**Background**

Technology teachers need a small floor robot that pupils can command from a desk and watch at work. It is a round, two-wheeled hobby robot of the turtle kind. Classes will use it to follow a light, follow a line, and stop before an obstacle. Pupils should also see how the motors turn the wheels without taking anything apart. The maker is a small school-equipment workshop.

**Goals**

- Drive at 0.2 to 0.4 m/s, from full rated load to no load.
- Turn on the spot inside a 330 mm circle.
- Carry 100 g of experiments on top.
- Sense light to the left and right, an obstacle ahead, and a line of 15 mm black tape.
- Survive a hand leaning on the top with 100 N, beside a wheel or over the nose.
- Survive a wheel held still while its motor is driven.
- Let a teacher exchange a wheel or a complete drive with hand tools.

**Constraints**

- Volume: 300 robots a year.
- Size: at most 260 mm long, 220 mm wide and 65 mm high, without the cable, to fit the storage trays.
- Mass: at most 550 g without payload.
- Use: indoors, on smooth desks and floors, in lessons.
- Supply and commands come from the school's existing desk controller through a cable about 2 m long. The controller gives 6 V at up to 2.5 A. Its connector is a polarised eleven-way type at 2.54 mm pitch, with two supply lines, four motor commands and five sensor signals.
- The workshop can afford only a few small two-part moulds, without side actions.
- Assembly is by hand at one bench.

## Design

**What the lesson asks of the wheels**

At the limits the robot weighs 550 g and carries 100 g, so 6.4 N rests on the floor. I allow a tenth of that for rolling and 0.5 N for the dragging cable, about 1.1 N in all. On 56 mm tyres each wheel then needs 1.1 / 2 × 28 = 15 N mm.

The hard loads are misuse. A 100 N hand beside a wheel, 41 mm off the centre line, puts 100 × (90 + 41) / 180 = 73 N on that wheel, or about 75 N with the robot's own weight. A hand over the nose, 88 mm ahead of the axle, puts 80 N on the front support.

**Three points on the floor**

An axle through the middle would give the smallest turning circle, but it needs a support at each end. On rigid plates, four points let a driven wheel lose the floor. I set the axle 28 mm behind the middle and put one ball castor 110 mm ahead of it. The nose then sweeps a radius of 118 + 28 = 146 mm, a 292 mm circle.

By my weight estimate about a quarter of the mass rests on the castor. The robot therefore stands even with 100 g at the tail edge of the deck: 470 / 4 × 110 = 12,900 g mm against 100 × 83 = 8,300 g mm.

Wheels outside a 200 mm plate would make the robot at least 240 mm wide, over the limit. They run in notches instead, with their outer faces 200 mm apart. The base is an oval of 236 × 200 mm.

**Two plates with the works in view**

Base and deck are 3 mm cast acrylic, laser cut, so neither needs a tool. A moulded shell would hide the works and take a large mould. The deck is clear and has a window over the wiring. Nine 25 mm brass posts join the plates. The ninth stands on the right, where the window runs further back beside the wheel notch.

The deck lies 0.5 mm above the gear cases, so a hand beside a wheel soon beds it on the case. Over the nose it must span between posts. Taken as a plain beam 163 mm long, the moment is 100 × 163 / 4 = 4,075 N mm. The section, less the 6 mm trimmer hole, is 66 × 3² / 6 = 99 mm³, which gives 41 MPa. The hole's edge can nearly double that, to about the 70 MPa at which cast acrylic breaks, and the beam would sag 17 mm, on to the terminal strip 10 mm below. A plate calculation must show that the front posts prevent both, or the deck must be 4 mm thick. The sag also needs a test.

**From 8,800 rpm to a walking pace**

An FA-130 motor turns at about 8,800 rpm under load. Four spur stages of 13 to 33 teeth would give 0.62 m/s, which is too fast. Five give 105:1, or 83 rpm and 0.24 m/s. With no load, 12,500 rpm gives 0.35 m/s.

At 92 % per stage the rated 0.7 mN m becomes 0.049 N m at the wheel, three times the need. A stalled motor gives 0.19 N m. A bought closed gearmotor would save parts but hide the gears.

All stages have module 0.5, so every gear fits on two axes 11.5 mm apart. Three gears sit on the axle and two on a fixed 3 mm pin in line with the motor. A held wheel puts 188 / 8.25 = 23 N on the last mesh. Over a 6 mm face that is 23 / (6 × 0.5 × 0.3) = 26 MPa at the tooth root, before any notch factor. A 3 mm face would double it, so only the last stage is wide.

The gears are acetal. Those that idle are moulded. The first and fourth are one moulding, so two moulds serve eight gears. The motor pinion and output gear are hobbed from bar, because they need reamed bores to press on knurls.

**One drive for both sides**

Mirrored drives would double the case moulds. I use the same unit twice, with one turned half a turn about the vertical. The axles stay in line, and the right case sits 12.5 mm further back.

Each case is a tray and a lid in clear copolyester, split at axle height so that axle, pin and motor drop in from above. A printed case would blur the view. Walls are 1.8 mm with 1° of draft, and the bearing seats are cut half in each part, so the moulds need no side actions.

**The lean on a 3 mm axle**

The wheel's middle is 21 mm outside the middle of the outer bush. The shaft bends with 75 × 21 = 1,575 N mm, about 610 MPa at 2.97 mm diameter. Soft steel would stay bent, so the shaft is 420 stainless, hardened and ground.

It runs in two flanged sintered bushes 30 mm apart. The outer one is pushed up with 75 × 51.2 / 30.2 = 127 N. Two of the four case screws stand right beside that bush and take about 63 N each. Inward thrust ends on the floor of the inner seat, and outward thrust on the outer bush's flange, so the idle gears are not pinched.

**Wheels and castor**

Bought model-aircraft tyres are stretched over a turned aluminium hub and held by a screwed cap. A set screw on a flat carries the torque. It sits in the gap between case and tyre, so the wheel comes off with one key.

The castor is a 10 mm steel ball in a turned acetal cup with a 9.2 mm mouth. It bears on a separate 1 mm acetal disc, which can be replaced.

**Sensors and current**

One board at the nose carries the motor driver and the sensors. Two photoresistors stand 42 mm apart, with an infrared lamp and receiver between them. Two line sensors look down from 4.5 mm above the floor. They are 26 mm apart, which leaves 5.5 mm from each middle to the edge of a 15 mm line. A printed PETG guard reaches 0.5 mm lower and takes the knocks.

The driver limits each motor to 0.83 A. Two stalled motors and the sensors take 2 × 0.8 + 0.06 = 1.7 A of the 2.5 A supply, and each motor has its own resettable fuse.

**The cable's way out**

The eleven cores run from screw terminals through the 16 mm gap between the drives and out at the tail. A cable tie through two slots in the base takes a tug before the terminals do. The motor leads end in keyed plugs, so a drive can be changed without soldering.

**Building and mending it**

1. Solder and test the board.
2. Stack the gears on the axle and the pin, and press the pinion on the motor.
3. Lay axle, pin and motor in the tray, grease the gears, and screw on the lid from below. The drive can now be tested alone.
4. Bolt the castor under the base, then locate the drives on their pegs and fix each with three screws.
5. Fit the wheels, board, guard and cable, then the posts and deck.

To change a drive, take off the deck and that side's wheel, pull one plug and undo three screws.

**Check against the brief**

- Size: met, 236 × 200 × 56 mm of 260 × 220 × 65 mm.
- Mass: estimated at 470 g; to be weighed.
- Speed: met by calculation, 0.24 m/s at rated load and 0.35 m/s free, within 0.2 to 0.4 m/s.
- Turning circle: met, 292 mm of 330 mm.
- Payload: met standing, anywhere on the deck. At the tail a hard start may lift the nose, so loads belong ahead of the axle.
- Lean beside a wheel: shaft and case screws hold by calculation. At the very edge of the notch, 71 mm off the centre line, the wheel takes about 91 N and the shaft 740 MPa, with about as much at its flat, against a hardened yield of some 1,300 MPa. Each screw then takes 77 N, about 2 MPa in threads that bear over 20 MPa. Deck, base, case and tyre are to be tested.
- Lean over the nose: open until the deck is recalculated, then to be tested, for the deck's sag and for dents in the castor seat. A hand ahead of the castor also tips the robot forward on to the sensor guard, which must be tested for that load.
- Held wheel: 26 MPa at the teeth, or some 50 MPa with a notch factor of 2, against acetal's 65 MPa, and the fuse trips; repeated stalls to be tested.
- Light, line and obstacle sensing: all fitted; thresholds to be tested in a classroom.
- Controller: met, 1.7 A at worst on eleven lines.
- Visible works, hand-tool service and mould limit: met, with four small moulds.
- Bench assembly: by hand, as above; the hours for 300 a year are to be timed.

The weak spots come from my own choices and stay open. The castor cup clears the floor by only 2 mm, so the robot needs smooth ground. There is no slip clutch, so pushing it turns the motors through the gears; the tooth load of a hard push must be worked out. Without encoders, a straight run depends on how well the two motors match. A hard lean on the tail tips it back; the teachers must say whether it needs a skid there.

design.py (build123d, millimetres) builds the pieces and their assembly, and ends with product, the parts list, where each made piece names the folder of its shop programs. Its other words: bodies: what moves as one, the first standing still; joins: how the copies of a body hold; joints: a tree, each at 0 in the pose drawn; flexible: thin and springy; couples: gears, screws, belts and cables; rolls: how it runs on the floor; cables: drawn only; order: each copy with the way it comes from, and how far; show: about six seconds of the product at work; along: threaded on before the wire is fixed; in_place: wound, tied or threaded where it sits; yearly: how many are made in a year; spec: the ratings, loads, sizes and flows of such a product; drives: what moves each axis; tools: tool points with their payload. Part 1 of 2:

FILE: design.py
"""A tethered two-wheeled school robot. The nose points to -x; copy 1 of a pair is the left one, at -y."""

import math
from functools import cache

from build123d import *


# Axle and wheels
WHEEL_D = 56
TYRE_W = 20
TRACK = 180
AXLE_X = 28
AXLE_Z = WHEEL_D / 2

# Base and deck: two half circles joined by a straight
PLATE_T = 3
BASE_W, BASE_L = 200, 236
DECK_W, DECK_L = 182, 220
DECK_SETBACK = 1
CLEARANCE = 11
POST_L = 25
BASE_TOP = CLEARANCE + PLATE_T
DECK_Z = BASE_TOP + POST_L
BASE_NOTCH_L, DECK_NOTCH_L = 64, 62
NOTCH_Y = 71
NOTCH_FRONT_R = 10
CORNER_R = 1.5
WINDOW_X = -37
WINDOW_W = 82
WINDOW_R = 4
TAIL_SLOT_W = 20
TAIL_R = 8
TRIMMER_AT = (-88, -10)
TRIMMER_HOLE = 6
POST_PAIRS = [(-90.5, 41.5), (-21, 81.5), (69.5, 65.5), (98, 21)]
WINDOW_POST = (3, 50.5)
POSTS = [(x, side * y) for x, y in POST_PAIRS for side in (-1, 1)] + [WINDOW_POST]
POST_AF = 5
POST_THREAD_L = 8
M3_CLEAR = 3.4
M2_CLEAR = 2.4

# Gears: five equal spur stages on two axes
MODULE = 0.5
PINION_TEETH = 13
WHEEL_TEETH = 33
SHIFT = 0.25
PRESSURE_ANGLE = 20
BACKLASH = 0.08
ROOT_R = 0.18
STAGE = WHEEL_TEETH / PINION_TEETH
CENTRES = MODULE * (PINION_TEETH + WHEEL_TEETH) / 2
GEAR_FACE = 3
GEAR_WEB, WEB_DRAFT, WEB_R = 1.6, 5, 0.5
GEAR_RIM_D = 12.4  # inside of the toothed rim
GEAR_HUB_D = 8.2
GEAR_BORE = 3.1
NOSE_D, NOSE_L = 5, 0.3  # thrust face at the end of a pinion
GATE_X, GATE_POCKET_D, GATE_POCKET_DEPTH, GATE_POCKET_DRAFT = 3.7, 2.4, 0.6, 10  # the gate's vestige lies below the gear's back
DOUBLE_GEAR_L = 7.1
FIRST_GEAR_L = 10.1  # the fourth gear is the same moulding; its long pinion drives the whole face of the output gear
OUTPUT_GEAR_L = 8.6
OUTPUT_FACE = 6
OUTPUT_HUB_D = 7
GEAR_GAP = 0.1
MOTOR_PINION_L = 5.5

# Motor, FA-130
MOTOR_D = 20.1
MOTOR_FLATS = 15.1
MOTOR_L = 25
MOTOR_CAP_L = 5
MOTOR_BOSS_D, MOTOR_BOSS_L = 6.1, 1.6
REAR_BOSS_D, REAR_BOSS_L = 10, 2.3
MOTOR_SHAFT_D, MOTOR_SHAFT_L = 2, 9.5
KNURL_D, KNURL_L, KNURL_TEETH = 2.1, 4, 12
TAG_PITCH, TAG_L, TAG_W, TAG_T = 13.2, 3, 2, 0.4
CAPACITOR_D, CAPACITOR_T = 7, 2.4
CAPACITOR_OFFSET = (1.5, 2.5)
LEAD_D = 0.5

# Gear case. Its origin is the middle of the axle: x runs to the motor's axis, y out to the wheel, and it parts at z = 0
CASE_X = (-11, 23.5)
CASE_Y = (8, NOTCH_Y)
CASE_R, ROOM_R = 2.5, 0.9
TRAY_H = AXLE_Z - BASE_TOP
LID_H = 10.5
WALL = 1.8
FLOOR, FLOOR_R = 1.5, 0.5
DRAFT, PIN_DRAFT = 1, 0.6
MOTOR_Y = 35  # the can's front face
MOTOR_PLAY = 0.2  # at each end, and all round the can
BULKHEAD_Y = MOTOR_Y + MOTOR_PLAY
LAY_RIB_Y, LAY_RIB_X, LAY_RIB_T = 44.9, 5.5, 2.4
BUSH_RIBS_X, BUSH_RIB_T = (-3.4, 0, 3.4), 1.5  # under the inner bush
CRADLE_Y, CRADLE_T, CRADLE_Z = (18, 29), 1.2, 4.5
MOTOR_PAD = (12, 8, 3)  # foam under the can, free; the shut case squeezes it to 2.2
PLINTH_Z = 9.75  # the tray's floor steps up to the pad between the cradles
TAG_WINDOW = (16, REAR_BOSS_D + 1)
SEAT_SQUEEZE = 0.08  # the split seats are so much smaller than the bushes and the lay shaft
SEAT_LEAD_IN, WALL_LEAD_IN = 0.3, 0.5

# Four screws shut the case from below, two of them close beside the outer bush; three more hold it on the base
SPIGOT_SCREWS = [(-3.8, CRADLE_Y[1]), (19.4, 66.9)]
BUSH_SCREWS = [(side * 7.3, 67.5) for side in (-1, 1)]
CASE_SCREWS = SPIGOT_SCREWS + BUSH_SCREWS
CASE_SCREW_D, CASE_SCREW_L = 2.2, 16
BOSS_D, SLIM_BOSS_D, BOSS_CLEAR, BOSS_PILOT = 6.8, 5.2, 2.5, 1.8
WELL_D, WELL_DEPTH = 4.6, 5  # for the screws' heads
LID_SPIGOT_D, LID_SPIGOT_L, LID_SOCKET_D = 4.5, 2.4, 4.7
MOUNTS = [(-5.6, CRADLE_Y[0]), (-5.6, 58), (18.1, 58)]
MOUNT_BOSS_D, MOUNT_BOSS_H = 8, 5
INSERT_HOLE, INSERT_HOLE_L, INSERT_L = 4, 6, 4  # M3 heat-set insert, with room behind it for the screw's tip
FOOT_PEGS = [(17, 14), (6, 52)]
FOOT_PEG_D, FOOT_PEG_L, FOOT_PEG_HOLE = 2.6, 2, 3

# Shafts, and flanged sintered bushes 3 x 6 x 4
BUSH_BORE, BUSH_D, BUSH_L, BUSH_FLANGE_D, BUSH_FLANGE_T = 3, 6, 4, 9, 1.5
SEAT_GAP = 0.1
SHAFT_D = 2.97
SHAFT_Y, SHAFT_L = 36.7, 62
THRUST_GAP = 0.05  # the shaft's inner end meets the floor of its blind seat before the idle gears are pinched
SHAFT_CHAMFER = 0.3
GEAR_SEAT_D, GEAR_SEAT_L, GEAR_SEAT_TAPER = 3.2, 6, 1  # straight knurl under the output gear
FLAT_ACROSS, FLAT_L, FLAT_R = 2.5, 6, 1
LAY_D, LAY_L, LAY_Y = 3, 24, 45.8
OUTER_BUSH_Y = CASE_Y[1] - BUSH_L + BUSH_FLANGE_T
OUTPUT_GEAR_Y = OUTER_BUSH_Y - BUSH_FLANGE_T - GEAR_GAP - OUTPUT_GEAR_L
GEAR_STEP = (DOUBLE_GEAR_L + GEAR_GAP) / 2  # from each wheel to the next, from the second gear on
FOURTH_GEAR_Y, THIRD_GEAR_Y, SECOND_GEAR_Y = (OUTPUT_GEAR_Y - k * GEAR_STEP for k in (1, 2, 3))
FIRST_GEAR_Y = THIRD_GEAR_Y - GEAR_GAP - FIRST_GEAR_L
INNER_BUSH_Y = FIRST_GEAR_Y - GEAR_GAP - BUSH_FLANGE_T
OUTER_RIB_Y = FOURTH_GEAR_Y + FIRST_GEAR_L + GEAR_GAP

# Tyre and hub, about the wheel's middle plane
TYRE_WALL = 2.9
BEAD_D, BEAD_W = 17.2, 2.5
GROOVE_ANGLES = (-40, -24, -8, 8, 24, 40)
GROOVE_R = 0.55
HUB_D = 24
HUB_W = 18
BARREL_D, BARREL_W = 18, 14  # knurled for the beads
FLANGE_BEVEL = 1.2
HUB_BOSS_D, HUB_BOSS_L = 11, 9
HUB_BORE = 3
PILOT_D, PILOT_PLAY = 6, 0.05
HUB_CHAMFER = 0.3
SET_SCREW_Z = -13.5
SET_SCREW_L = 4
CAP_SCREWS, CAP_SCREW_R, CAP_SCREW_L = 3, 6.3, 6
CAP_THREAD_L, CAP_DRILL_L = 5, 6.5
COUNTERSINK_D = 4.6

# Ball castor under the nose
CASTOR_X = -82
BALL_D = 10
SEAT_T = CLEARANCE - BALL_D
CUP_FLANGE_D, CUP_FLANGE_T = 28, 2
CUP_D, CUP_H, CUP_CHAMFER = 14, 8, 1
CUP_BORE, CUP_BORE_L, CUP_MOUTH = 10.3, 6.9, 9.2
CASTOR_SCREW_PITCH = 21
CASTOR_SCREWS = [(CASTOR_X + side * CASTOR_SCREW_PITCH / 2, 0) for side in (-1, 1)]

# Circuit board and what stands on it
BOARD_X = (-113.5, -17.5)
BOARD_W, BOARD_T = 72, 1.6
BOARD_CORNER = (5, 16)
SPACER_D, SPACER_L = 4, 3
BOARD_Z = BASE_TOP + SPACER_L
BOARD_TOP = BOARD_Z + BOARD_T
BOARD_SCREWS = [(x, side * 32) for x in (-102, -28) for side in (-1, 1)]
BOARD_HOLE = 2.2
BOARD_OUTLINE = [
    (BOARD_X[1], -BOARD_W / 2),
    (BOARD_X[1], BOARD_W / 2),
    (BOARD_X[0] + BOARD_CORNER[0], BOARD_W / 2),
    (BOARD_X[0], BOARD_W / 2 - BOARD_CORNER[1]),
    (BOARD_X[0], BOARD_CORNER[1] - BOARD_W / 2),
    (BOARD_X[0] + BOARD_CORNER[0], -BOARD_W / 2),
]
GRID = 2.54
PIN_HOLE = 0.9
LEAD_L = 3  # below the board's top face
TERMINAL_X, POLES, POLE_PITCH = -35, 12, 5.08
TERMINAL_FRONT, TERMINAL_BACK, TERMINAL_H = 4, 3.6, 10
TERMINAL_HOLE = 1.3
POLE_Y = [(k - (POLES - 1) / 2) * POLE_PITCH for k in range(POLES)]
LIGHT_SENSORS = [(-108.5, side * 21) for side in (-1, 1)]
LDR_D, LDR_T, LDR_REACH, LDR_Z = 6.5, 2, 3, 5
EMITTER_AT, EMITTER_D, EMITTER_L, EMITTER_REACH, EMITTER_Z = (-106.5, -5), 5, 8.6, 2.5, 3.4
RECEIVER_AT, RECEIVER_SIZE, RECEIVER_Z = (-111, 5), (2.2, 4.5, 5.7), 1.5
LINE_SENSORS = [(-100, side * 13) for side in (-1, 1)]
LINE_SENSOR_W, LINE_SENSOR_H, LINE_SENSOR_Z = 7, 6, 4.5
LINE_SENSOR_PINS = (2.8, GRID)
LINE_SENSOR_WINDOW = 9
GUARD_W, GUARD_T, GUARD_WALL, GUARD_Z, GUARD_CHAMFER = 10, 2, 2, 4, 1

# Motor sockets and plugs, JST PH, two ways, side entry; they stand where the leads meet the board
SOCKET_X, SOCKET_Y = -62, 25
MOTOR_SOCKETS = [(SOCKET_X, side * SOCKET_Y) for side in (-1, 1)]
SOCKET_PITCH, SOCKET_PIN, SOCKET_HOLE = 2, 0.5, 0.8
SOCKET_W, SOCKET_H, SOCKET_WALL = 5.9, 4.8, 0.6
SOCKET_BACK, SOCKET_FLOOR, SOCKET_MOUTH, MOTOR_PLUG_END = -1.35, 1.25, 6.25, 8.25  # from the pins
SOCKET_KEY, MOTOR_PLUG_PLAY, CONTACT_GRIP, CRIMP_L = 1.2, 0.1, 0.05, 3

# Tether
WIRE_D = 1.3
WIRE_PITCH = 1.4
TIE_W, TIE_T, TIE_HEAD = 2.5, 1, (4.7, 5, 3.6)
TIE_SLOT = (3.5, 2.2)
BUNDLE_COLUMNS, BUNDLE_ROWS = 4, 3
BUNDLE_W, BUNDLE_H = BUNDLE_COLUMNS * WIRE_PITCH, BUNDLE_ROWS * WIRE_PITCH
PLUG_AT, PLUG_WAYS, PLUG_SIZE = (104, -112), 11, (28.6, 13, 4.8)

UP = (Align.CENTER, Align.CENTER, Align.MIN)
DOWN = (Align.CENTER, Align.CENTER, Align.MAX)


def on_both_drives(points):
    """Points of the gear case, as they lie on the base for the left and the right drive."""
    return [(AXLE_X + side * x, side * y) for side in (-1, 1) for x, y in points]


def corners_at(sketch, test):
    return [v for v in sketch.vertices() if test(round(v.X, 3), round(abs(v.Y), 3))]


def plate_outline(width, length, notch, setback=0):
    """The oval with its two wheel notches."""
    with BuildSketch() as outline:
        with Locations((setback, 0)):
            SlotOverall(length, width)
        with Locations(*[(AXLE_X, side * (NOTCH_Y + width / 4)) for side in (-1, 1)]):
            Rectangle(notch, width / 2, mode=Mode.SUBTRACT)
        fillet(corners_at(outline, lambda x, y: x == AXLE_X - notch / 2 and y > NOTCH_Y), NOTCH_FRONT_R)
        fillet(corners_at(outline, lambda x, y: x == AXLE_X + notch / 2 or y == NOTCH_Y), CORNER_R)
    return outline.sketch


def make_base():
    with BuildPart() as base:
        with BuildSketch():
            add(plate_outline(BASE_W, BASE_L, BASE_NOTCH_L))
            with Locations(*POSTS, *on_both_drives(MOUNTS)):
                Circle(M3_CLEAR / 2, mode=Mode.SUBTRACT)
            with Locations(*on_both_drives(FOOT_PEGS)):
                Circle(FOOT_PEG_HOLE / 2, mode=Mode.SUBTRACT)
            with Locations(*BOARD_SCREWS, *CASTOR_SCREWS):
                Circle(M2_CLEAR / 2, mode=Mode.SUBTRACT)
            with Locations(*LINE_SENSORS):
                RectangleRounded(LINE_SENSOR_WINDOW, LINE_SENSOR_WINDOW, CORNER_R, mode=Mode.SUBTRACT)
            with Locations(*on_both_drives([(0, (BUNDLE_W + TIE_SLOT[1]) / 2)])):
                RectangleRounded(*TIE_SLOT, TIE_T / 2, mode=Mode.SUBTRACT)
        extrude(amount=PLATE_T)
    return base.part


def make_deck():
    left_case, right_case = AXLE_X - CASE_X[1], AXLE_X + CASE_X[0]  # the window ends at the front of each gear case
    with BuildPart() as deck:
        with BuildSketch() as plan:
            add(plate_outline(DECK_W, DECK_L, DECK_NOTCH_L, DECK_SETBACK))
            Polygon(
                (WINDOW_X, -WINDOW_W / 2), (left_case, -WINDOW_W / 2), (left_case, -TAIL_SLOT_W / 2), (DECK_W, -TAIL_SLOT_W / 2),
                (DECK_W, TAIL_SLOT_W / 2), (right_case, TAIL_SLOT_W / 2), (right_case, WINDOW_W / 2), (WINDOW_X, WINDOW_W / 2),
                align=None, mode=Mode.SUBTRACT,
            )
            fillet(corners_at(plan, lambda x, y: x > right_case and y == TAIL_SLOT_W / 2), TAIL_R)
            fillet(corners_at(plan, lambda x, y: x in (left_case, right_case) and y <= WINDOW_W / 2), CORNER_R)
            fillet(corners_at(plan, lambda x, y: x == WINDOW_X), WINDOW_R)
            with Locations(*POSTS):
                Circle(M3_CLEAR / 2, mode=Mode.SUBTRACT)
            with Locations(TRIMMER_AT):
                Circle(TRIMMER_HOLE / 2, mode=Mode.SUBTRACT)
        extrude(amount=PLATE_T)
    return deck.part


@cache
def gear_outline(teeth, shift):
    """Involute spur teeth; one points along +x."""
    angle = math.radians(PRESSURE_ANGLE)
    pitch = MODULE * teeth / 2
    base, tip, root = pitch * math.cos(angle), pitch + MODULE * (1 + shift), pitch - MODULE * (1.25 - shift)
    thickness = MODULE * (math.pi / 2 + 2 * shift * math.tan(angle)) - BACKLASH / 2
    involute = lambda a: math.tan(a) - a
    half = lambda r: thickness / (2 * pitch) + involute(angle) - involute(math.acos(min(base / r, 1)))
    polar = lambda r, a: (r * math.cos(a), r * math.sin(a))
    flank, step = (base, (2 * base + tip) / 3, tip), 2 * math.pi / teeth
    foot, toe = math.sqrt(root * (root + 2 * ROOT_R)), half(root) + math.asin(ROOT_R / (root + ROOT_R))  # the ends of the root's fillet
    with BuildSketch() as outline:
        with BuildLine():
            for middle in (k * step for k in range(teeth)):
                for side in (-1, 1):
                    RadiusArc(polar(root, middle + side * toe), polar(foot, middle + side * half(foot)), -side * ROOT_R)
                    Line(*[polar(r, middle + side * half(r)) for r in (foot, base)])
                    ThreePointArc(*[polar(r, middle + side * half(r)) for r in flank])
                ThreePointArc(*[polar(tip, middle + side * half(tip)) for side in (-1, 0, 1)])
                ThreePointArc(*[polar(root, middle + a) for a in (toe, step / 2, step - toe)])
        make_face()
    return outline.sketch


def cluster_gear(length):
    """Wheel and pinion in one; the wheel is cored out between its rim and its hub."""
    with BuildPart() as gear:
        extrude(gear_outline(WHEEL_TEETH, -SHIFT), amount=GEAR_FACE)
        with BuildSketch(Plane.XZ) as recess:
            lean = (GEAR_FACE - GEAR_WEB) * math.tan(math.radians(WEB_DRAFT))
            Polygon((GEAR_HUB_D / 2, GEAR_FACE), (GEAR_HUB_D / 2 + lean, GEAR_WEB), (GEAR_RIM_D / 2 - lean, GEAR_WEB), (GEAR_RIM_D / 2, GEAR_FACE), align=None)
            fillet(recess.vertices().group_by(Axis.Y)[0], WEB_R)
        revolve(axis=Axis.Z, mode=Mode.SUBTRACT)
        with BuildSketch(Plane.XY.offset(GEAR_FACE)):
            add(gear_outline(PINION_TEETH, SHIFT))
        extrude(amount=length - GEAR_FACE - NOSE_L)
        Cylinder(NOSE_D / 2, length, align=UP)
        Cylinder(GEAR_BORE / 2, length, align=UP, mode=Mode.SUBTRACT)
        Cone(GEAR_BORE / 2 + SHAFT_CHAMFER, GEAR_BORE / 2, SHAFT_CHAMFER, align=UP, mode=Mode.SUBTRACT)
        with BuildSketch():  # pocket for the gate
            with Locations((GATE_X, 0)):
                Circle(GATE_POCKET_D / 2)
        extrude(amount=GATE_POCKET_DEPTH, taper=GATE_POCKET_DRAFT, mode=Mode.SUBTRACT)
    return gear.part


def make_first_gear():
    return cluster_gear(FIRST_GEAR_L)


def make_double_gear():
    return cluster_gear(DOUBLE_GEAR_L)


def make_output_gear():
    with BuildPart() as gear:
        extrude(gear_outline(WHEEL_TEETH, -SHIFT), amount=OUTPUT_FACE)
        Cylinder(OUTPUT_HUB_D / 2, OUTPUT_GEAR_L, align=UP)
        Cylinder(GEAR_BORE / 2, OUTPUT_GEAR_L, align=UP, mode=Mode.SUBTRACT)  # reamed; the shaft's knurl bites into it
        with Locations((0, 0, OUTPUT_GEAR_L)):
            Cone(GEAR_BORE / 2, GEAR_BORE / 2 + SHAFT_CHAMFER, SHAFT_CHAMFER, align=DOWN, mode=Mode.SUBTRACT)
    return gear.part


def make_motor_pinion():
    with BuildPart() as pinion:
        extrude(gear_outline(PINION_TEETH, SHIFT), amount=MOTOR_PINION_L)
        Cylinder(MOTOR_SHAFT_D / 2, MOTOR_PINION_L, align=UP, mode=Mode.SUBTRACT)  # reamed; the shaft's knurl bites into it
        Cone(MOTOR_SHAFT_D / 2 + SHAFT_CHAMFER, MOTOR_SHAFT_D / 2, SHAFT_CHAMFER, align=UP, mode=Mode.SUBTRACT)
    return pinion.part


GEAR_SEAT_Z = [OUTPUT_GEAR_Y + (OUTPUT_GEAR_L + side * GEAR_SEAT_L) / 2 - SHAFT_Y for side in (-1, 1)]
SHAFT_PROFILE = [  # radius and z, from the inner end to the wheel's
    (SHAFT_D / 2, 0), (SHAFT_D / 2, GEAR_SEAT_Z[0] - GEAR_SEAT_TAPER), (GEAR_SEAT_D / 2, GEAR_SEAT_Z[0]),
    (GEAR_SEAT_D / 2, GEAR_SEAT_Z[1]), (SHAFT_D / 2, GEAR_SEAT_Z[1] + GEAR_SEAT_TAPER), (SHAFT_D / 2, SHAFT_L),
]
SHAFT_FLAT_Z = TRACK / 2 + SET_SCREW_Z - SHAFT_Y
SHAFT_FLAT_X = FLAT_ACROSS - SHAFT_D / 2


def make_output_shaft():
    with BuildPart() as shaft:
        with BuildSketch(Plane.XZ):
            Polygon((0, 0), *SHAFT_PROFILE, (0, SHAFT_L), align=None)
        revolve(axis=Axis.Z)
        rims = shaft.edges().filter_by(GeomType.CIRCLE).sort_by(Axis.Z)
        chamfer([rims[0], rims[-1]], SHAFT_CHAMFER)
        with BuildSketch(Plane.XZ):  # flat for the hub's set screw; it runs out in a radius at both ends
            with Locations((SHAFT_FLAT_X, SHAFT_FLAT_Z)):
                RectangleRounded(SHAFT_D, FLAT_L, FLAT_R, align=(Align.MIN, Align.CENTER))
        extrude(amount=SHAFT_D, both=True, mode=Mode.SUBTRACT)
    return shaft.part


def motor_section(less=0):
    with BuildSketch() as section:
        Circle((MOTOR_D - less) / 2)
        Rectangle(2 * MOTOR_D, MOTOR_FLATS - less, mode=Mode.INTERSECT)
    return section.sketch


def case_outside(height, way):
    """The outer form of a case half; way is -1 for the tray and 1 for the lid."""
    with BuildPart() as outside:
        with BuildSketch():
            with Locations((sum(CASE_X) / 2, sum(CASE_Y) / 2)):
                RectangleRounded(CASE_X[1] - CASE_X[0], CASE_Y[1] - CASE_Y[0], CASE_R)
        extrude(amount=way * height, taper=DRAFT)
        fillet(outside.faces().sort_by(Axis.Z)[0 if way < 0 else -1].edges(), FLOOR)
    return outside.part


def bosses(places, d, top, foot):
    """Round bosses of diameter d at z = top, which widen toward their floor at z = foot."""
    with BuildPart() as part:
        with BuildSketch(Plane.XY.offset(top)):
            with Locations(*places):
                Circle(d / 2)
        extrude(amount=foot - top, taper=-DRAFT)
    return part.part


def case_room(height, way):
    """The hollow of a case half: motor room and gear room, less the ribs, pads and bosses that stand in them."""
    x0, x1 = CASE_X[0] + WALL, CASE_X[1] - WALL
    depth = height - FLOOR
    with BuildPart() as cradle:
        with BuildSketch(Plane.XY.offset(way * CRADLE_Z)):
            with Locations(*[((x0 + x1) / 2, y) for y in CRADLE_Y]):
                Rectangle(x1 - x0 + WALL, CRADLE_T)
        extrude(amount=way * (height - CRADLE_Z), taper=-DRAFT)
        with BuildSketch(Plane.XZ.offset(-MOTOR_Y)):  # the can's bed
            with Locations((CENTRES, 0)):
                add(motor_section(less=-2 * MOTOR_PLAY))
        extrude(amount=MOTOR_L, mode=Mode.SUBTRACT)
    with BuildPart() as room:
        with BuildSketch():
            for y0, y1 in ((CASE_Y[0] + WALL, BULKHEAD_Y), (BULKHEAD_Y + WALL, CASE_Y[1] - WALL)):
                with Locations(((x0 + x1) / 2, (y0 + y1) / 2)):
                    RectangleRounded(x1 - x0, y1 - y0, ROOM_R)
        extrude(amount=way * depth, taper=DRAFT)
        fillet(room.edges().group_by(Axis.Z)[0 if way < 0 else -1], FLOOR_R)
        for x, y, length, thickness in (
            (LAY_RIB_X, LAY_RIB_Y, CASE_X[1] - LAY_RIB_X, LAY_RIB_T),  # two ribs carry the lay shaft
            (BUSH_SCREWS[1][0], OUTER_RIB_Y, CASE_X[1] - BUSH_SCREWS[1][0], WALL),
            *[(x - BUSH_RIB_T / 2, BULKHEAD_Y + WALL / 2, BUSH_RIB_T, INNER_BUSH_Y - SEAT_GAP - BULKHEAD_Y - WALL / 2) for x in BUSH_RIBS_X],
            (BUSH_SCREWS[0][0], OUTER_BUSH_Y + SEAT_GAP, 2 * BUSH_SCREWS[1][0], WALL),  # a pad behind the outer bush's flange
        ):
            with BuildSketch():
                with Locations((x, y)):
                    Rectangle(length, thickness, align=Align.MIN)
            extrude(amount=way * height, taper=-PIN_DRAFT, mode=Mode.SUBTRACT)
        add(cradle.part, mode=Mode.SUBTRACT)
        add(bosses(SPIGOT_SCREWS, BOSS_D, 0, way * height), mode=Mode.SUBTRACT)
        add(bosses(BUSH_SCREWS, SLIM_BOSS_D, 0, way * height), mode=Mode.SUBTRACT)
    return room.part


def case_seats():
    """What is cut along the parting of both halves: the seats of bushes, lay shaft and motor, their lead-ins, and the window."""
    with BuildPart() as seats:
        for x, d, y0, y1 in (
            (0, BUSH_D - SEAT_SQUEEZE, SHAFT_Y - THRUST_GAP, CASE_Y[1]),  # blind: its floor is the output shaft's thrust pad
            (CENTRES, MOTOR_BOSS_D + SEAT_GAP, MOTOR_Y, INNER_BUSH_Y),
            (CENTRES, LAY_D - SEAT_SQUEEZE, LAY_Y - SEAT_GAP, LAY_Y + LAY_L + SEAT_GAP),
        ):
            with BuildSketch(Plane.XZ.offset(-y1)):
                with Locations((x, 0)):
                    Circle(d / 2)
                    for turn in (0, 180):
                        Trapezoid(d + 2 * SEAT_LEAD_IN, 2 * SEAT_LEAD_IN, 45, rotation=turn, align=(Align.CENTER, Align.MIN))
            extrude(amount=y1 - y0)
        for x, y, width in (  # the walls' edges guide the flanges and the lay gears in between them
            (0, INNER_BUSH_Y - SEAT_GAP, BUSH_FLANGE_D), (0, OUTER_BUSH_Y + SEAT_GAP, BUSH_FLANGE_D),
            (CENTRES, LAY_RIB_Y + LAY_RIB_T, GEAR_RIM_D), (CENTRES, OUTER_RIB_Y, NOSE_D),
        ):
            with BuildSketch(Plane.YZ.offset(x)):
                with Locations((y, 0)):
                    RegularPolygon(WALL_LEAD_IN, 4)
            extrude(amount=width / 2, both=True)
        with BuildSketch(Plane.XZ.offset(-CASE_Y[0])):  # window for the motor's rear boss and tags
            with Locations((CENTRES, 0)):
                SlotOverall(*TAG_WINDOW)
        extrude(amount=-2 * WALL)
    return seats.part


def plinth(less=0):
    with BuildPart() as block:
        with BuildSketch(Plane.XY.offset(-PLINTH_Z - less)):
            with Locations((CENTRES, sum(CRADLE_Y) / 2)):
                RectangleRounded(MOTOR_PAD[0] - 2 * less, CRADLE_Y[1] - CRADLE_Y[0] - 2 * less, FLOOR_R)
        extrude(amount=PLINTH_Z + less - TRAY_H, taper=-DRAFT)
    return block.part


def tray_underside():
    """What opens downward: wells for the case screws' heads, seats for the inserts, and the hollow of the plinth."""
    with BuildPart() as holes:
        add(plinth(less=FLOOR))
        add(bosses(CASE_SCREWS, WELL_D, WELL_DEPTH - TRAY_H, -TRAY_H))
        with BuildSketch(Plane.XY.offset(-TRAY_H)):
            with Locations(*MOUNTS):
                Circle(INSERT_HOLE / 2)
        extrude(amount=INSERT_HOLE_L, taper=PIN_DRAFT)
    return holes.part


def make_case_tray():
    with BuildPart() as room:
        add(case_room(TRAY_H, -1))
        add(plinth(), mode=Mode.SUBTRACT)
        add(bosses(BUSH_SCREWS, BOSS_D, WELL_DEPTH + FLOOR - TRAY_H, -TRAY_H), mode=Mode.SUBTRACT)
        add(bosses(MOUNTS, MOUNT_BOSS_D, MOUNT_BOSS_H - TRAY_H, -TRAY_H), mode=Mode.SUBTRACT)
    with BuildPart() as tray:
        add(case_outside(TRAY_H, -1))
        for hollow in (room.part, case_seats(), tray_underside()):
            add(hollow, mode=Mode.SUBTRACT)
        add(bosses(CASE_SCREWS, BOSS_CLEAR, WELL_DEPTH - TRAY_H, 0), mode=Mode.SUBTRACT)
        with Locations(*SPIGOT_SCREWS):  # sockets for the lid's spigots
            Cylinder(LID_SOCKET_D / 2, LID_SPIGOT_L + SHAFT_CHAMFER, align=DOWN, mode=Mode.SUBTRACT)
        with Locations(*[(x, y, -TRAY_H) for x, y in FOOT_PEGS]):
            Cylinder(FOOT_PEG_D / 2, FOOT_PEG_L, align=DOWN)
        chamfer(tray.edges().group_by(Axis.Z)[0], SHAFT_CHAMFER)
    return tray.part


def make_case_lid():
    with BuildPart() as lid:
        add(case_outside(LID_H, 1))
        for hollow in (case_room(LID_H, 1), case_seats()):
            add(hollow, mode=Mode.SUBTRACT)
        with Locations(*SPIGOT_SCREWS):
            Cylinder(LID_SPIGOT_D / 2, LID_SPIGOT_L, align=DOWN)
        chamfer(lid.edges().group_by(Axis.Z)[0], SHAFT_CHAMFER)
        with BuildSketch(Plane.XY.offset(-LID_SPIGOT_L)):
            with Locations(*CASE_SCREWS):
                Circle(BOSS_PILOT / 2)
        extrude(amount=LID_SPIGOT_L + LID_H - FLOOR, taper=PIN_DRAFT, mode=Mode.SUBTRACT)
    return lid.part


def flange_rim(way):
    """The rim of a hub flange as (radius, z), from the bead's seat round to the outer face."""
    return [
        (HUB_D / 2 - FLANGE_BEVEL, way * BARREL_W / 2),
        (HUB_D / 2, way * (BARREL_W / 2 + FLANGE_BEVEL)),
        (HUB_D / 2, way * (HUB_W / 2 - HUB_CHAMFER)),
        (HUB_D / 2 - HUB_CHAMFER, way * HUB_W / 2),
    ]


HUB_END = -HUB_W / 2 - HUB_BOSS_L
PILOT_R = (PILOT_D - PILOT_PLAY) / 2
HUB_PROFILE = [
    (PILOT_R - HUB_CHAMFER, HUB_W / 2),
    (PILOT_R, HUB_W / 2 - HUB_CHAMFER),
    (PILOT_R, BARREL_W / 2),
    (BARREL_D / 2 - HUB_CHAMFER, BARREL_W / 2),
    (BARREL_D / 2, BARREL_W / 2 - HUB_CHAMFER),
    (BARREL_D / 2, -BARREL_W / 2),
    *flange_rim(-1),
    (HUB_BOSS_D / 2, -HUB_W / 2),
    (HUB_BOSS_D / 2, HUB_END + HUB_CHAMFER),
    (HUB_BOSS_D / 2 - HUB_CHAMFER, HUB_END),
]
CAP_SCREW_PLACES = [(CAP_SCREW_R * math.cos(a), CAP_SCREW_R * math.sin(a)) for a in (2 * math.pi * k / CAP_SCREWS for k in range(CAP_SCREWS))]


def make_hub():
    bore = HUB_BORE / 2
    with BuildPart() as hub:
        with BuildSketch(Plane.XZ):
            Polygon(*HUB_PROFILE, (bore + HUB_CHAMFER, HUB_END), (bore, HUB_END + HUB_CHAMFER), (bore, HUB_W / 2), align=None)
        revolve(axis=Axis.Z)
        with Locations(*[(x, y, BARREL_W / 2) for x, y in CAP_SCREW_PLACES]):  # M2
            Cylinder(1, CAP_THREAD_L, align=DOWN, mode=Mode.SUBTRACT)
            Cylinder(0.8, CAP_DRILL_L, align=DOWN, mode=Mode.SUBTRACT)
        with BuildSketch(Plane.YZ):  # M3 for the set screw
            with Locations((0, SET_SCREW_Z)):
                Circle(1.5)
        extrude(amount=HUB_BOSS_D, mode=Mode.SUBTRACT)
    return hub.part


def make_hub_cap():
    bore = PILOT_D / 2
    with BuildPart() as cap:
        with BuildSketch(Plane.XZ):
            Polygon(*flange_rim(1), (bore, HUB_W / 2), (bore, BARREL_W / 2 + HUB_CHAMFER), (bore + HUB_CHAMFER, BARREL_W / 2), align=None)
        revolve(axis=Axis.Z)
        with Locations(*[(x, y, HUB_W / 2) for x, y in CAP_SCREW_PLACES]):
            CounterSinkHole(BOARD_HOLE / 2, COUNTERSINK_D / 2, counter_sink_angle=90)
    return cap.part


def castor_plate(thickness):
    with BuildPart() as plate:
        with BuildSketch():
            Circle(CUP_FLANGE_D / 2)
            with GridLocations(CASTOR_SCREW_PITCH, 0, 2, 1):
                Circle(M2_CLEAR / 2, mode=Mode.SUBTRACT)
        extrude(amount=-thickness)
    return plate.part


def make_castor_seat():
    return castor_plate(SEAT_T)


CUP_CONE_L = (CUP_BORE - CUP_MOUTH) / 2 / math.tan(math.radians(59))


def make_castor_cup():
    with BuildPart() as cup:
        add(castor_plate(CUP_FLANGE_T))
        Cylinder(CUP_D / 2, CUP_H, align=DOWN)
        chamfer(cup.edges().group_by(Axis.Z)[0], CUP_CHAMFER)
        Cylinder(CUP_MOUTH / 2, CUP_H, align=DOWN, mode=Mode.SUBTRACT)
        Cylinder(CUP_BORE / 2, CUP_BORE_L, align=DOWN, mode=Mode.SUBTRACT)
        with Locations((0, 0, -CUP_BORE_L)):  # the lip that keeps the ball in
            Cone(CUP_MOUTH / 2, CUP_BORE / 2, CUP_CONE_L, align=DOWN, mode=Mode.SUBTRACT)
    return cup.part


def make_sensor_guard():
    """A bar under the nose with a wall round each line sensor, which takes knocks and shades it; the board's front screws hold it."""
    screws = BOARD_SCREWS[:2]
    with BuildPart() as guard:
        with BuildSketch():
            with Locations((screws[0][0], 0)):
                SlotCenterToCenter(screws[1][1] - screws[0][1], GUARD_W, rotation=90)
            with Locations(*screws):
                Circle(M2_CLEAR / 2, mode=Mode.SUBTRACT)
        extrude(amount=-GUARD_T)
        with BuildSketch():
            with Locations(*LINE_SENSORS):
                RectangleRounded(LINE_SENSOR_WINDOW + 2 * GUARD_WALL, LINE_SENSOR_WINDOW + 2 * GUARD_WALL, CORNER_R + GUARD_WALL)
        extrude(amount=GUARD_Z - CLEARANCE)
        chamfer(guard.edges().group_by(Axis.Z)[0], GUARD_CHAMFER)
        with BuildSketch():
            with Locations(*LINE_SENSORS):
                RectangleRounded(LINE_SENSOR_WINDOW, LINE_SENSOR_WINDOW, CORNER_R)
        extrude(amount=GUARD_Z - CLEARANCE, mode=Mode.SUBTRACT)
    return guard.part


def make_board():
    with BuildPart() as board:
        with BuildSketch():
            Polygon(*BOARD_OUTLINE, align=None)
            for places, pattern, d in (
                (BOARD_SCREWS, (0, 0, 1, 1), BOARD_HOLE),
                ([(TERMINAL_X, 0)], (0, POLE_PITCH, 1, POLES), TERMINAL_HOLE),
                (LIGHT_SENSORS, (0, 2 * GRID, 1, 2), PIN_HOLE),
                ([EMITTER_AT, RECEIVER_AT], (0, GRID, 1, 2), PIN_HOLE),
                (LINE_SENSORS, (*LINE_SENSOR_PINS, 2, 2), PIN_HOLE),
                (MOTOR_SOCKETS, (SOCKET_PITCH, 0, 2, 1), SOCKET_HOLE),
            ):
                with Locations(*places):
                    with GridLocations(*pattern):
                        Circle(d / 2, mode=Mode.SUBTRACT)
        extrude(amount=BOARD_T)
    return board.part


# Bought parts

TREAD_R = TYRE_W / 2
TREAD_CENTRE = WHEEL_D / 2 - TREAD_R


def make_tyre():
    with BuildPart() as tyre:
        with BuildSketch(Plane.XZ):
            with Locations((TREAD_CENTRE, 0)):
                Circle(TREAD_R)
                with Locations(*[(TREAD_R * math.cos(math.radians(a)), TREAD_R * math.sin(math.radians(a))) for a in GROOVE_ANGLES]):
                    Circle(GROOVE_R, mode=Mode.SUBTRACT)
            with Locations((BEAD_D / 2, 0)):
                Rectangle(TREAD_R, BARREL_W, align=(Align.MIN, Align.CENTER))  # the beads
                Rectangle(TREAD_R, TYRE_W, align=(Align.MAX, Align.CENTER), mode=Mode.SUBTRACT)
            with Locations((TREAD_CENTRE, 0)):
                Circle(TREAD_R - TYRE_WALL, mode=Mode.SUBTRACT)
                Rectangle(TREAD_CENTRE, BARREL_W - 2 * BEAD_W, align=(Align.MAX, Align.CENTER), mode=Mode.SUBTRACT)
        revolve(axis=Axis.Z)
    return tyre.part


def make_motor():
    with BuildPart() as can:
        extrude(motor_section(), amount=MOTOR_CAP_L - MOTOR_L)
        fillet(can.faces().sort_by(Axis.Z)[-1].edges(), 0.9)
        Cylinder(MOTOR_BOSS_D / 2, MOTOR_BOSS_L, align=UP)
        Cylinder(MOTOR_SHAFT_D / 2 + 0.02, 2 * MOTOR_BOSS_L + 2, mode=Mode.SUBTRACT)
        with GridLocations(TAG_PITCH, 0, 2, 1):
            Box(TAG_T, TAG_W, MOTOR_L + TAG_L, align=DOWN)
    return can.part


def make_motor_cap():
    with BuildPart() as cap:
        with BuildSketch(Plane.XY.offset(-MOTOR_L)):
            add(motor_section(less=1))
            with GridLocations(TAG_PITCH, 0, 2, 1):
                Rectangle(TAG_T, TAG_W, mode=Mode.SUBTRACT)
        extrude(amount=MOTOR_CAP_L)
        with Locations((0, 0, -MOTOR_L)):  # rear bearing
            Cylinder(REAR_BOSS_D / 2, REAR_BOSS_L, align=DOWN)
    return cap.part


def make_motor_shaft():
    with BuildPart() as shaft:
        with Locations((0, 0, MOTOR_SHAFT_L)):
            Cylinder(MOTOR_SHAFT_D / 2, MOTOR_SHAFT_L + MOTOR_BOSS_L + 0.9, align=DOWN)
        chamfer(shaft.edges().group_by(Axis.Z)[-1], 0.2)
        with BuildSketch(Plane.XY.offset(MOTOR_SHAFT_L - MOTOR_PINION_L / 2)):  # straight knurl
            with PolarLocations(KNURL_D / 2 - 0.2, KNURL_TEETH):
                RegularPolygon(0.2, 4)
        extrude(amount=KNURL_L / 2, both=True)
    return shaft.part


def make_capacitor():
    """A ceramic disc; its leads lie along x, between the motor's tags."""
    with BuildPart() as capacitor:
        with Locations((CAPACITOR_OFFSET[0], -CAPACITOR_OFFSET[1], 0.6 * LEAD_D)):
            Cylinder(CAPACITOR_D / 2, CAPACITOR_T, align=DOWN)
        fillet(capacitor.edges().filter_by(GeomType.CIRCLE), CAPACITOR_T / 3)
        Cylinder(LEAD_D / 2, TAG_PITCH - TAG_T, rotation=(0, 90, 0))
    return capacitor.part


def make_bush():
    with BuildPart() as bush:
        with Locations((0, 0, BUSH_FLANGE_T)):
            Cylinder(BUSH_D / 2, BUSH_L, align=DOWN)
        Cylinder(BUSH_FLANGE_D / 2, BUSH_FLANGE_T, align=UP)
        Cylinder(BUSH_BORE / 2, 3 * BUSH_L, mode=Mode.SUBTRACT)
        rims = bush.edges().filter_by(GeomType.CIRCLE).group_by(Axis.Z)
        chamfer(rims[0] + rims[-1], 0.2)
    return bush.part


def make_lay_shaft():
    with BuildPart() as pin:
        Cylinder(LAY_D / 2, LAY_L, align=UP)
        chamfer(pin.edges().filter_by(GeomType.CIRCLE), SHAFT_CHAMFER)
    return pin.part


def make_motor_pad():
    with BuildPart() as pad:
        Box(*MOTOR_PAD, align=UP)
    return pad.part


def make_post():
    with BuildPart() as post:
        Cylinder(0.59 * POST_AF, POST_L, align=UP)
        chamfer(post.edges().filter_by(GeomType.CIRCLE), 0.08 * POST_AF)
        with BuildSketch():
            RegularPolygon(POST_AF / 2, 6, major_radius=False, rotation=30)
        extrude(amount=POST_L, mode=Mode.INTERSECT)
        with Locations((0, 0, 0), (0, 0, POST_L - POST_THREAD_L)):  # M3
            Cylinder(1.5, POST_THREAD_L, align=UP, mode=Mode.SUBTRACT)
    return post.part


def pan_screw(d, length, head_d, head_h, tip_d, tip_l):
    with BuildPart() as screw:
        with BuildSketch(Plane.XZ):
            with BuildLine():
                side = Polyline((0, head_h), (0, -length), (tip_d / 2, -length), (d / 2, tip_l - length), (d / 2, 0), (head_d / 2, 0), (head_d / 2, 0.45 * head_h))
                crown = RadiusArc(side @ 1, (0.28 * head_d, head_h), -0.7 * head_h)
                Line(crown @ 1, side @ 0)
            make_face()
        revolve(axis=Axis.Z)
        with Locations((0, 0, head_h)):  # cross recess
            for turn in (0, 90):
                Box(0.5 * head_d, 0.12 * head_d, 0.6 * head_h, rotation=(0, 0, turn), align=DOWN, mode=Mode.SUBTRACT)
    return screw.part


def make_post_screw():
    return pan_screw(3, 8, 5.6, 2.4, 2.3, 0.35)


def make_drive_screw():
    return make_post_screw()


def m2_screw(length):
    return pan_screw(2, length, 4, 1.6, 1.5, 0.25)


def make_board_screw():
    return m2_screw(12)


def make_guard_screw():
    return m2_screw(14)


def make_castor_screw():
    return m2_screw(10)


def make_case_screw():
    return pan_screw(CASE_SCREW_D, CASE_SCREW_L, 4.2, 1.8, 0.4, 1.8)


def make_cap_screw():
    with BuildPart() as screw:
        Cylinder(1, CAP_SCREW_L, align=DOWN)
        chamfer(screw.edges().group_by(Axis.Z)[0], 0.2)
        Cone(1, 2.24, 1.24, align=DOWN)
        with BuildSketch():
            RegularPolygon(0.65, 6, major_radius=False)
        extrude(amount=-0.9, mode=Mode.SUBTRACT)
    return screw.part


def make_set_screw():
    with BuildPart() as screw:
        Cylinder(1.5, SET_SCREW_L, align=DOWN)
        chamfer(screw.edges().group_by(Axis.Z)[0], 0.35)
        with BuildSketch():
            RegularPolygon(0.75, 6, major_radius=False)
        extrude(amount=-1.5, mode=Mode.SUBTRACT)
    return screw.part


NUT_AF, NUT_H, NUT_RING_H = 4, 1.6, 0.6


def make_lock_nut():
    with BuildPart() as nut:
        Cylinder(0.58 * NUT_AF, NUT_H, align=UP)
        chamfer(nut.edges().filter_by(GeomType.CIRCLE), 0.25)
        with BuildSketch():
            RegularPolygon(NUT_AF / 2, 6, major_radius=False)
            Circle(1, mode=Mode.SUBTRACT)
        extrude(amount=NUT_H, mode=Mode.INTERSECT)
        with Locations((0, 0, NUT_H)):  # the nylon ring's collar
            Cone(1.9, 1.6, NUT_RING_H, align=UP)
            Cylinder(1, NUT_RING_H, align=UP, mode=Mode.SUBTRACT)
    return nut.part


def make_insert():
    with BuildPart() as insert:
        Cylinder(INSERT_HOLE / 2, INSERT_L, align=DOWN)  # its knurl, 4.5 across, melts into the tray and is left out
        Cylinder(1.5, INSERT_L, align=DOWN, mode=Mode.SUBTRACT)
    return insert.part


def make_spacer():
    with BuildPart() as sleeve:
        Cylinder(SPACER_D / 2, SPACER_L, align=UP)
        chamfer(sleeve.edges().filter_by(GeomType.CIRCLE), 0.2)
        Cylinder(BOARD_HOLE / 2, SPACER_L, align=UP, mode=Mode.SUBTRACT)
    return sleeve.part


def make_castor_ball():
    with BuildPart() as ball:
        Sphere(BALL_D / 2)
    return ball.part


CAGE_W, CAGE_L, CAGE_Z, CAGE_H = 3.8, 4.8, 1.2, 5.2
CAGE_TOP = CAGE_Z + CAGE_H
CAGE_FLOOR, CAGE_ROOF = 2, 5.2
CLAMP_SCREW_D, CLAMP_SCREW_TIP = 2.5, 4.6


def make_terminal_strip():
    with BuildPart() as housing:
        with BuildSketch(Plane.YZ):
            Polygon(
                (-TERMINAL_FRONT, 0), (-TERMINAL_FRONT, CAGE_TOP), (1.4 - TERMINAL_FRONT, TERMINAL_H),
                (TERMINAL_BACK - 0.4, TERMINAL_H), (TERMINAL_BACK, CAGE_TOP), (TERMINAL_BACK, 0), align=None,
            )
        extrude(amount=POLES * POLE_PITCH / 2, both=True)
        with GridLocations(POLE_PITCH, 0, POLES, 1):
            with Locations((0, -TERMINAL_FRONT, CAGE_Z)):  # room for the clamp, open to the wire
                Box(CAGE_W, TERMINAL_FRONT + CAGE_L / 2, CAGE_H, align=(Align.CENTER, Align.MIN, Align.MIN), mode=Mode.SUBTRACT)
            with Locations((0, 0, CAGE_H)):
                Cylinder(CAGE_W / 2, TERMINAL_H, align=UP, mode=Mode.SUBTRACT)
            Cylinder(0.55, 4, mode=Mode.SUBTRACT)
    return housing.part


def make_terminal_clamps():
    with BuildPart() as clamps:
        with GridLocations(POLE_PITCH, 0, POLES, 1):
            with Locations((0, 0, CAGE_Z)):
                Box(CAGE_W, CAGE_L, CAGE_H, align=UP)
                Cylinder(0.5, CAGE_Z + LEAD_L, align=DOWN)
            with Locations((0, 0, CAGE_FLOOR)):  # the wire's way through
                Box(CAGE_W - 1.4, CAGE_L, CAGE_ROOF - CAGE_FLOOR, align=UP, mode=Mode.SUBTRACT)
            with Locations((0, 0, 4)):
                Cylinder(CLAMP_SCREW_D / 2 + 0.03, 4, align=UP, mode=Mode.SUBTRACT)
    return clamps.part


def make_terminal_screws():
    with BuildPart() as screws:
        with GridLocations(POLE_PITCH, 0, POLES, 1):
            with Locations((0, 0, CAGE_TOP)):
                Cylinder(CLAMP_SCREW_D / 2, CAGE_TOP - CLAMP_SCREW_TIP, align=DOWN)
                Cylinder(1.8, 1.8, align=UP)
            with Locations((0, 0, CAGE_TOP + 1.8)):
                Box(4, 0.6, 1.6, mode=Mode.SUBTRACT)
    return screws.part


ALONG = (Align.CENTER, Align.MIN, Align.CENTER)
POCKET_W, POCKET_H = SOCKET_W - 2 * SOCKET_WALL, SOCKET_H - 2 * SOCKET_WALL
CONTACT_L = MOTOR_PLUG_END - CRIMP_L - SOCKET_FLOOR


def make_motor_socket():
    """It opens toward +y; the slot in its roof takes the plug's key."""
    with BuildPart() as socket:
        with Locations((0, SOCKET_BACK, SOCKET_H / 2)):
            Box(SOCKET_W, SOCKET_MOUTH - SOCKET_BACK, SOCKET_H, align=ALONG)
        with Locations((0, SOCKET_FLOOR, SOCKET_H / 2)):
            Box(POCKET_W, SOCKET_MOUTH, POCKET_H, align=ALONG, mode=Mode.SUBTRACT)
            Box(SOCKET_KEY, SOCKET_MOUTH, SOCKET_H, align=(Align.CENTER, Align.MIN, Align.MIN), mode=Mode.SUBTRACT)
        with GridLocations(SOCKET_PITCH, 0, 2, 1):
            with Locations((0, SOCKET_FLOOR, SOCKET_H / 2)):
                Box(SOCKET_PIN, CONTACT_L, SOCKET_PIN, align=ALONG)
            Box(SOCKET_PIN, SOCKET_PIN, LEAD_L, align=DOWN)
    return socket.part


def make_motor_plug():
    with BuildPart() as plug:
        with Locations((0, SOCKET_FLOOR, SOCKET_H / 2)):
            Box(POCKET_W - MOTOR_PLUG_PLAY, MOTOR_PLUG_END - SOCKET_FLOOR, POCKET_H - MOTOR_PLUG_PLAY, align=ALONG)
            chamfer(plug.edges().group_by(Axis.Y)[0], SHAFT_CHAMFER)
            Box(SOCKET_KEY - 2 * MOTOR_PLUG_PLAY, MOTOR_PLUG_END - SOCKET_FLOOR, SOCKET_H / 2, align=(Align.CENTER, Align.MIN, Align.MIN))
        with Locations((0, MOTOR_PLUG_END - SOCKET_WALL, SOCKET_H / 2)):  # ears to grip
            Box(SOCKET_W, SOCKET_WALL, POCKET_H - MOTOR_PLUG_PLAY, align=ALONG)
        with GridLocations(SOCKET_PITCH, 0, 2, 1):
            with Locations((0, SOCKET_FLOOR, SOCKET_H / 2)):  # the contacts grip the pins
                Box(SOCKET_PIN - CONTACT_GRIP, CONTACT_L, SOCKET_PIN - CONTACT_GRIP, align=ALONG, mode=Mode.SUBTRACT)
            with Locations((0, MOTOR_PLUG_END - CRIMP_L, SOCKET_H / 2)):
                Box(WIRE_PITCH, CRIMP_L, WIRE_PITCH, align=ALONG, mode=Mode.SUBTRACT)
    return plug.part


def bent_leads(pitch, height, reach):
    """Two leads that rise from the board and bend forward."""
    with BuildPart() as leads:
        for y in (-pitch / 2, pitch / 2):
            with BuildLine() as path:
                FilletPolyline((0, y, -LEAD_L), (0, y, height), (-reach, y, height), radius=2 * LEAD_D)
            with BuildSketch(Plane.XY.offset(-LEAD_L)):
                with Locations((0, y)):
                    Circle(LEAD_D / 2)
            sweep(path=path.line)
    return leads.part


def make_light_sensor():
    with BuildPart() as sensor:
        with BuildSketch(Plane.YZ.offset(-LDR_REACH)):
            with Locations((0, LDR_Z)):
                Circle(LDR_D / 2)
        extrude(amount=-LDR_T)
        fillet(sensor.faces().sort_by(Axis.X)[0].edges(), LDR_T / 3)
        add(bent_leads(2 * GRID, LDR_Z, LDR_REACH + LDR_T / 2))
    return sensor.part


def make_emitter():
    with BuildPart() as lamp:
        with Locations(Location((-EMITTER_REACH, 0, EMITTER_Z), (0, -90, 0))):
            Cylinder(EMITTER_D / 2, EMITTER_L, align=UP)
            fillet(lamp.edges().group_by(Axis.X)[0], 0.48 * EMITTER_D)
            Cylinder(EMITTER_D / 2 + 0.4, 1, align=UP)
        add(bent_leads(GRID, EMITTER_Z, EMITTER_REACH + 1))
    return lamp.part


def make_receiver():
    with BuildPart() as receiver:
        with Locations((0, 0, RECEIVER_Z)):
            Box(*RECEIVER_SIZE, align=UP)
            chamfer(receiver.edges(), 0.3)
            with GridLocations(0, GRID, 1, 2):
                Cylinder(LEAD_D / 2, RECEIVER_Z + LEAD_L, align=DOWN)
        with Locations((-RECEIVER_SIZE[0] / 2, 0, RECEIVER_Z + RECEIVER_SIZE[2] - 2)):  # lens
            Sphere(0.9)
    return receiver.part


def make_line_sensor():
    """CNY70; it looks down."""
    with BuildPart() as sensor:
        Box(LINE_SENSOR_W, LINE_SENSOR_W, LINE_SENSOR_H, align=UP)
        with GridLocations(LINE_SENSOR_PINS[0], 0, 2, 1):
            Cylinder(1.2, 0.8, align=UP, mode=Mode.SUBTRACT)
        with Locations((0, 0, LINE_SENSOR_H)):
            with GridLocations(*LINE_SENSOR_PINS, 2, 2):
                Cylinder(LEAD_D / 2, BOARD_TOP + 1 - LINE_SENSOR_Z - LINE_SENSOR_H, align=UP)
    return sensor.part


def make_cable_tie():
    """Drawn tight round the tether and the web between two slots of the base; its head lies underneath."""
    with BuildPart() as tie:
        with BuildSketch(Plane.YZ):
            with Locations((0, (PLATE_T + BUNDLE_H) / 2)):
                RectangleRounded(BUNDLE_W + 2 * TIE_T, PLATE_T + BUNDLE_H + 2 * TIE_T, 1.2 * TIE_T)
                Rectangle(BUNDLE_W, PLATE_T + BUNDLE_H, mode=Mode.SUBTRACT)
        extrude(amount=TIE_W / 2, both=True)
        Box(*TIE_HEAD, align=DOWN)
    return tie.part

def make_plug():
    """A crimp housing with two polarising ribs; the wires enter from +y."""
    with BuildPart() as plug:
        Box(*PLUG_SIZE, align=(Align.CENTER, Align.MAX, Align.MIN))
        with Locations((0, -PLUG_SIZE[1], PLUG_SIZE[2])):
            with GridLocations((PLUG_WAYS - 1) * GRID, 0, 2, 1):
                Box(1, PLUG_SIZE[1] / 2, 1, align=(Align.CENTER, Align.MIN, Align.MIN))
        for y, w in ((0, 1.8), (-PLUG_SIZE[1], 1)):
            with Locations((0, y, PLUG_SIZE[2] / 2)):
                with GridLocations(GRID, 0, PLUG_WAYS, 1):
                    Box(w, 8, w, mode=Mode.SUBTRACT)
    return plug.part


DRIVES = [Pos(AXLE_X, 0, AXLE_Z) * Rot(0, 0, turn) for turn in (180, 0)]


def on_axis(*places):
    """For the left drive, then the right: places (x, y) in the gear case, with the piece's z pointing to the wheel."""
    return [drive * Pos(x, y, 0) * Rot(-90, 0, 0) for drive in DRIVES for x, y in places]


if __name__ == "__main__":
    flip, across = Rot(180, 0, 0), Rot(0, 90, 0)
    wheels, motors = on_axis((0, TRACK / 2)), on_axis((CENTRES, MOTOR_Y))
    strip = Pos(TERMINAL_X, 0, BOARD_TOP) * Rot(0, 0, 90)
    sockets = [Pos(x, y, BOARD_TOP) * Rot(0, 0, turn) for (x, y), turn in zip(MOTOR_SOCKETS, (180, 0))]
    tray, lid, motor, motor_cap, motor_shaft = make_case_tray(), make_case_lid(), make_motor(), make_motor_cap(), make_motor_shaft()
    pinion, first_gear, double_gear, output_gear = make_motor_pinion(), make_first_gear(), make_double_gear(), make_output_gear()
    output_shaft, lay_shaft, bush, motor_pad, capacitor = make_output_shaft(), make_lay_shaft(), make_bush(), make_motor_pad(), make_capacitor()
    tyre, hub, hub_cap, cap_screw, set_screw = make_tyre(), make_hub(), make_hub_cap(), make_cap_screw(), make_set_screw()
    post, post_screw, case_screw, board_screw, castor_screw = make_post(), make_post_screw(), make_case_screw(), make_board_screw(), make_castor_screw()
    lock_nut, insert, spacer, light_sensor, line_sensor = make_lock_nut(), make_insert(), make_spacer(), make_light_sensor(), make_line_sensor()
    drive_screw, guard_screw, motor_socket, motor_plug = make_drive_screw(), make_guard_screw(), make_motor_socket(), make_motor_plug()
    assembly = Compound(children=[
        Pos(0, 0, CLEARANCE) * make_base(),  # Base-1
        Pos(0, 0, DECK_Z) * make_deck(),  # Deck-1
        *[Pos(x, y, BASE_TOP) * post for x, y in POSTS],  # Post
        *[Pos(x, y, CLEARANCE) * flip * post_screw for x, y in POSTS],  # Post screw
        *[Pos(x, y, DECK_Z + PLATE_T) * post_screw for x, y in POSTS],  # Post screw
        *[drive * tray for drive in DRIVES],  # Case tray
        *[drive * lid for drive in DRIVES],  # Case lid
        *[drive * Pos(x, y, WELL_DEPTH - TRAY_H) * flip * case_screw for drive in DRIVES for x, y in CASE_SCREWS],  # Case screw
        *[Pos(x, y, BASE_TOP) * flip * insert for x, y in on_both_drives(MOUNTS)],  # Insert
        *[Pos(x, y, CLEARANCE) * flip * drive_screw for x, y in on_both_drives(MOUNTS)],  # Drive screw
        *[drive * Pos(CENTRES, sum(CRADLE_Y) / 2, -PLINTH_Z) * motor_pad for drive in DRIVES],  # Motor pad
        *[at * motor for at in motors],  # Motor
        *[at * motor_cap for at in motors],  # Motor cap
        *[at * motor_shaft for at in motors],  # Motor shaft
        *[at * Pos(0, 0, 0.6 * LEAD_D - MOTOR_L - TAG_L) * capacitor for at in motors],  # Capacitor
        *[at * Pos(0, 0, MOTOR_SHAFT_L - MOTOR_PINION_L) * pinion for at in motors],  # Motor pinion
        *[at * first_gear for at in on_axis((0, FIRST_GEAR_Y))],  # First gear
        *[at * double_gear for at in on_axis((CENTRES, SECOND_GEAR_Y), (0, THIRD_GEAR_Y))],  # Double gear
        *[at * first_gear for at in on_axis((CENTRES, FOURTH_GEAR_Y))],  # Fourth gear
        *[at * output_gear for at in on_axis((0, OUTPUT_GEAR_Y))],  # Output gear
        *[at * output_shaft for at in on_axis((0, SHAFT_Y))],  # Output shaft
        *[at * lay_shaft for at in on_axis((CENTRES, LAY_Y))],  # Lay shaft
        *[at * bush for at in on_axis((0, INNER_BUSH_Y))],  # Bush
        *[at * flip * bush for at in on_axis((0, OUTER_BUSH_Y))],  # Bush
        *[at * hub for at in wheels],  # Hub
        *[at * tyre for at in wheels],  # Tyre
        *[at * hub_cap for at in wheels],  # Hub cap
        *[at * Pos(x, y, HUB_W / 2 - 0.06) * cap_screw for at in wheels for x, y in CAP_SCREW_PLACES],  # Cap screw
        *[at * Pos(SHAFT_FLAT_X + SET_SCREW_L, 0, SET_SCREW_Z) * across * set_screw for at in wheels],  # Set screw
        Pos(CASTOR_X, 0, CLEARANCE) * make_castor_seat(),  # Castor seat-1
        Pos(CASTOR_X, 0, BALL_D) * make_castor_cup(),  # Castor cup-1
        Pos(CASTOR_X, 0, BALL_D / 2) * make_castor_ball(),  # Castor ball-1
        *[Pos(x, y, BASE_TOP) * castor_screw for x, y in CASTOR_SCREWS],  # Castor screw
        Pos(0, 0, CLEARANCE) * make_sensor_guard(),  # Sensor guard-1
        Pos(0, 0, BOARD_Z) * make_board(),  # Board-1
        *[Pos(x, y, BASE_TOP) * spacer for x, y in BOARD_SCREWS],  # Spacer
        *[Pos(x, y, BOARD_TOP) * guard_screw for x, y in BOARD_SCREWS[:2]],  # Guard screw
        *[Pos(x, y, BOARD_TOP) * board_screw for x, y in BOARD_SCREWS[2:]],  # Board screw
        *[Pos(x, y, CLEARANCE - GUARD_T) * flip * lock_nut for x, y in BOARD_SCREWS[:2]],  # Lock nut
        *[Pos(x, y, CLEARANCE) * flip * lock_nut for x, y in BOARD_SCREWS[2:]],  # Lock nut
        *[Pos(x, y, BALL_D - CUP_FLANGE_T) * flip * lock_nut for x, y in CASTOR_SCREWS],  # Lock nut
        *[at * motor_socket for at in sockets],  # Motor socket
        *[at * motor_plug for at in sockets],  # Motor plug
        strip * make_terminal_strip(),  # Terminal strip-1
        strip * make_terminal_clamps(),  # Terminal clamps-1
        strip * make_terminal_screws(),  # Terminal screws-1
        *[Pos(x, y, BOARD_TOP) * light_sensor for x, y in LIGHT_SENSORS],  # Light sensor
        Pos(*EMITTER_AT, BOARD_TOP) * make_emitter(),  # Infrared emitter-1
        Pos(*RECEIVER_AT, BOARD_TOP) * make_receiver(),  # Infrared receiver-1
        *[Pos(x, y, LINE_SENSOR_Z) * line_sensor for x, y in LINE_SENSORS],  # Line sensor
        Pos(AXLE_X, 0, CLEARANCE) * make_cable_tie(),  # Cable tie-1
        Pos(*PLUG_AT, 0) * make_plug(),  # Tether plug-1
    ])


SIDES = (("left", 1, -1), ("right", 2, 1))  # name, copy number, side of the centre line
ABOVE, BELOW = [0, 0, 1], [0, 0, -1]
FORWARD_TURN = [0, -1, 0]
RATIO = STAGE**5  # 105:1
GEAR_EFFICIENCY = 0.92**5
MOTOR_RATED, MOTOR_STALL, MOTOR_RPM = 0.0007, 0.0027, 8800  # N m, and the loaded speed, behind 1.5 ohms of tether, fuses and bridge
RATED_TORQUE, PEAK_TORQUE = (round(torque * RATIO * GEAR_EFFICIENCY, 3) for torque in (MOTOR_RATED, MOTOR_STALL))


def copies(name, first, last):
    return [f"{name}-{k}" for k in range(first, last + 1)]


def train(side, n):
    """From the wheel back to the motor: each body's name, its gear, and its axis in the case."""
    return [
        (f"{side} wheel", f"Output gear-{n}", 0),
        (f"{side} gear 4", f"Fourth gear-{n}", CENTRES),
        (f"{side} gear 3", f"Double gear-{2 * n}", 0),
        (f"{side} gear 2", f"Double gear-{2 * n - 1}", CENTRES),
        (f"{side} gear 1", f"First gear-{n}", 0),
        (f"{side} rotor", f"Motor pinion-{n}", CENTRES),
    ]


def drive_bodies(side, n):
    bodies = {name: [gear] for name, gear, _ in train(side, n)}
    bodies[f"{side} wheel"] += [f"{piece}-{n}" for piece in ("Output shaft", "Hub", "Hub cap", "Tyre", "Set screw")]
    bodies[f"{side} wheel"] += copies("Cap screw", 3 * n - 2, 3 * n)
    bodies[f"{side} rotor"] += [f"Motor shaft-{n}"]
    return bodies
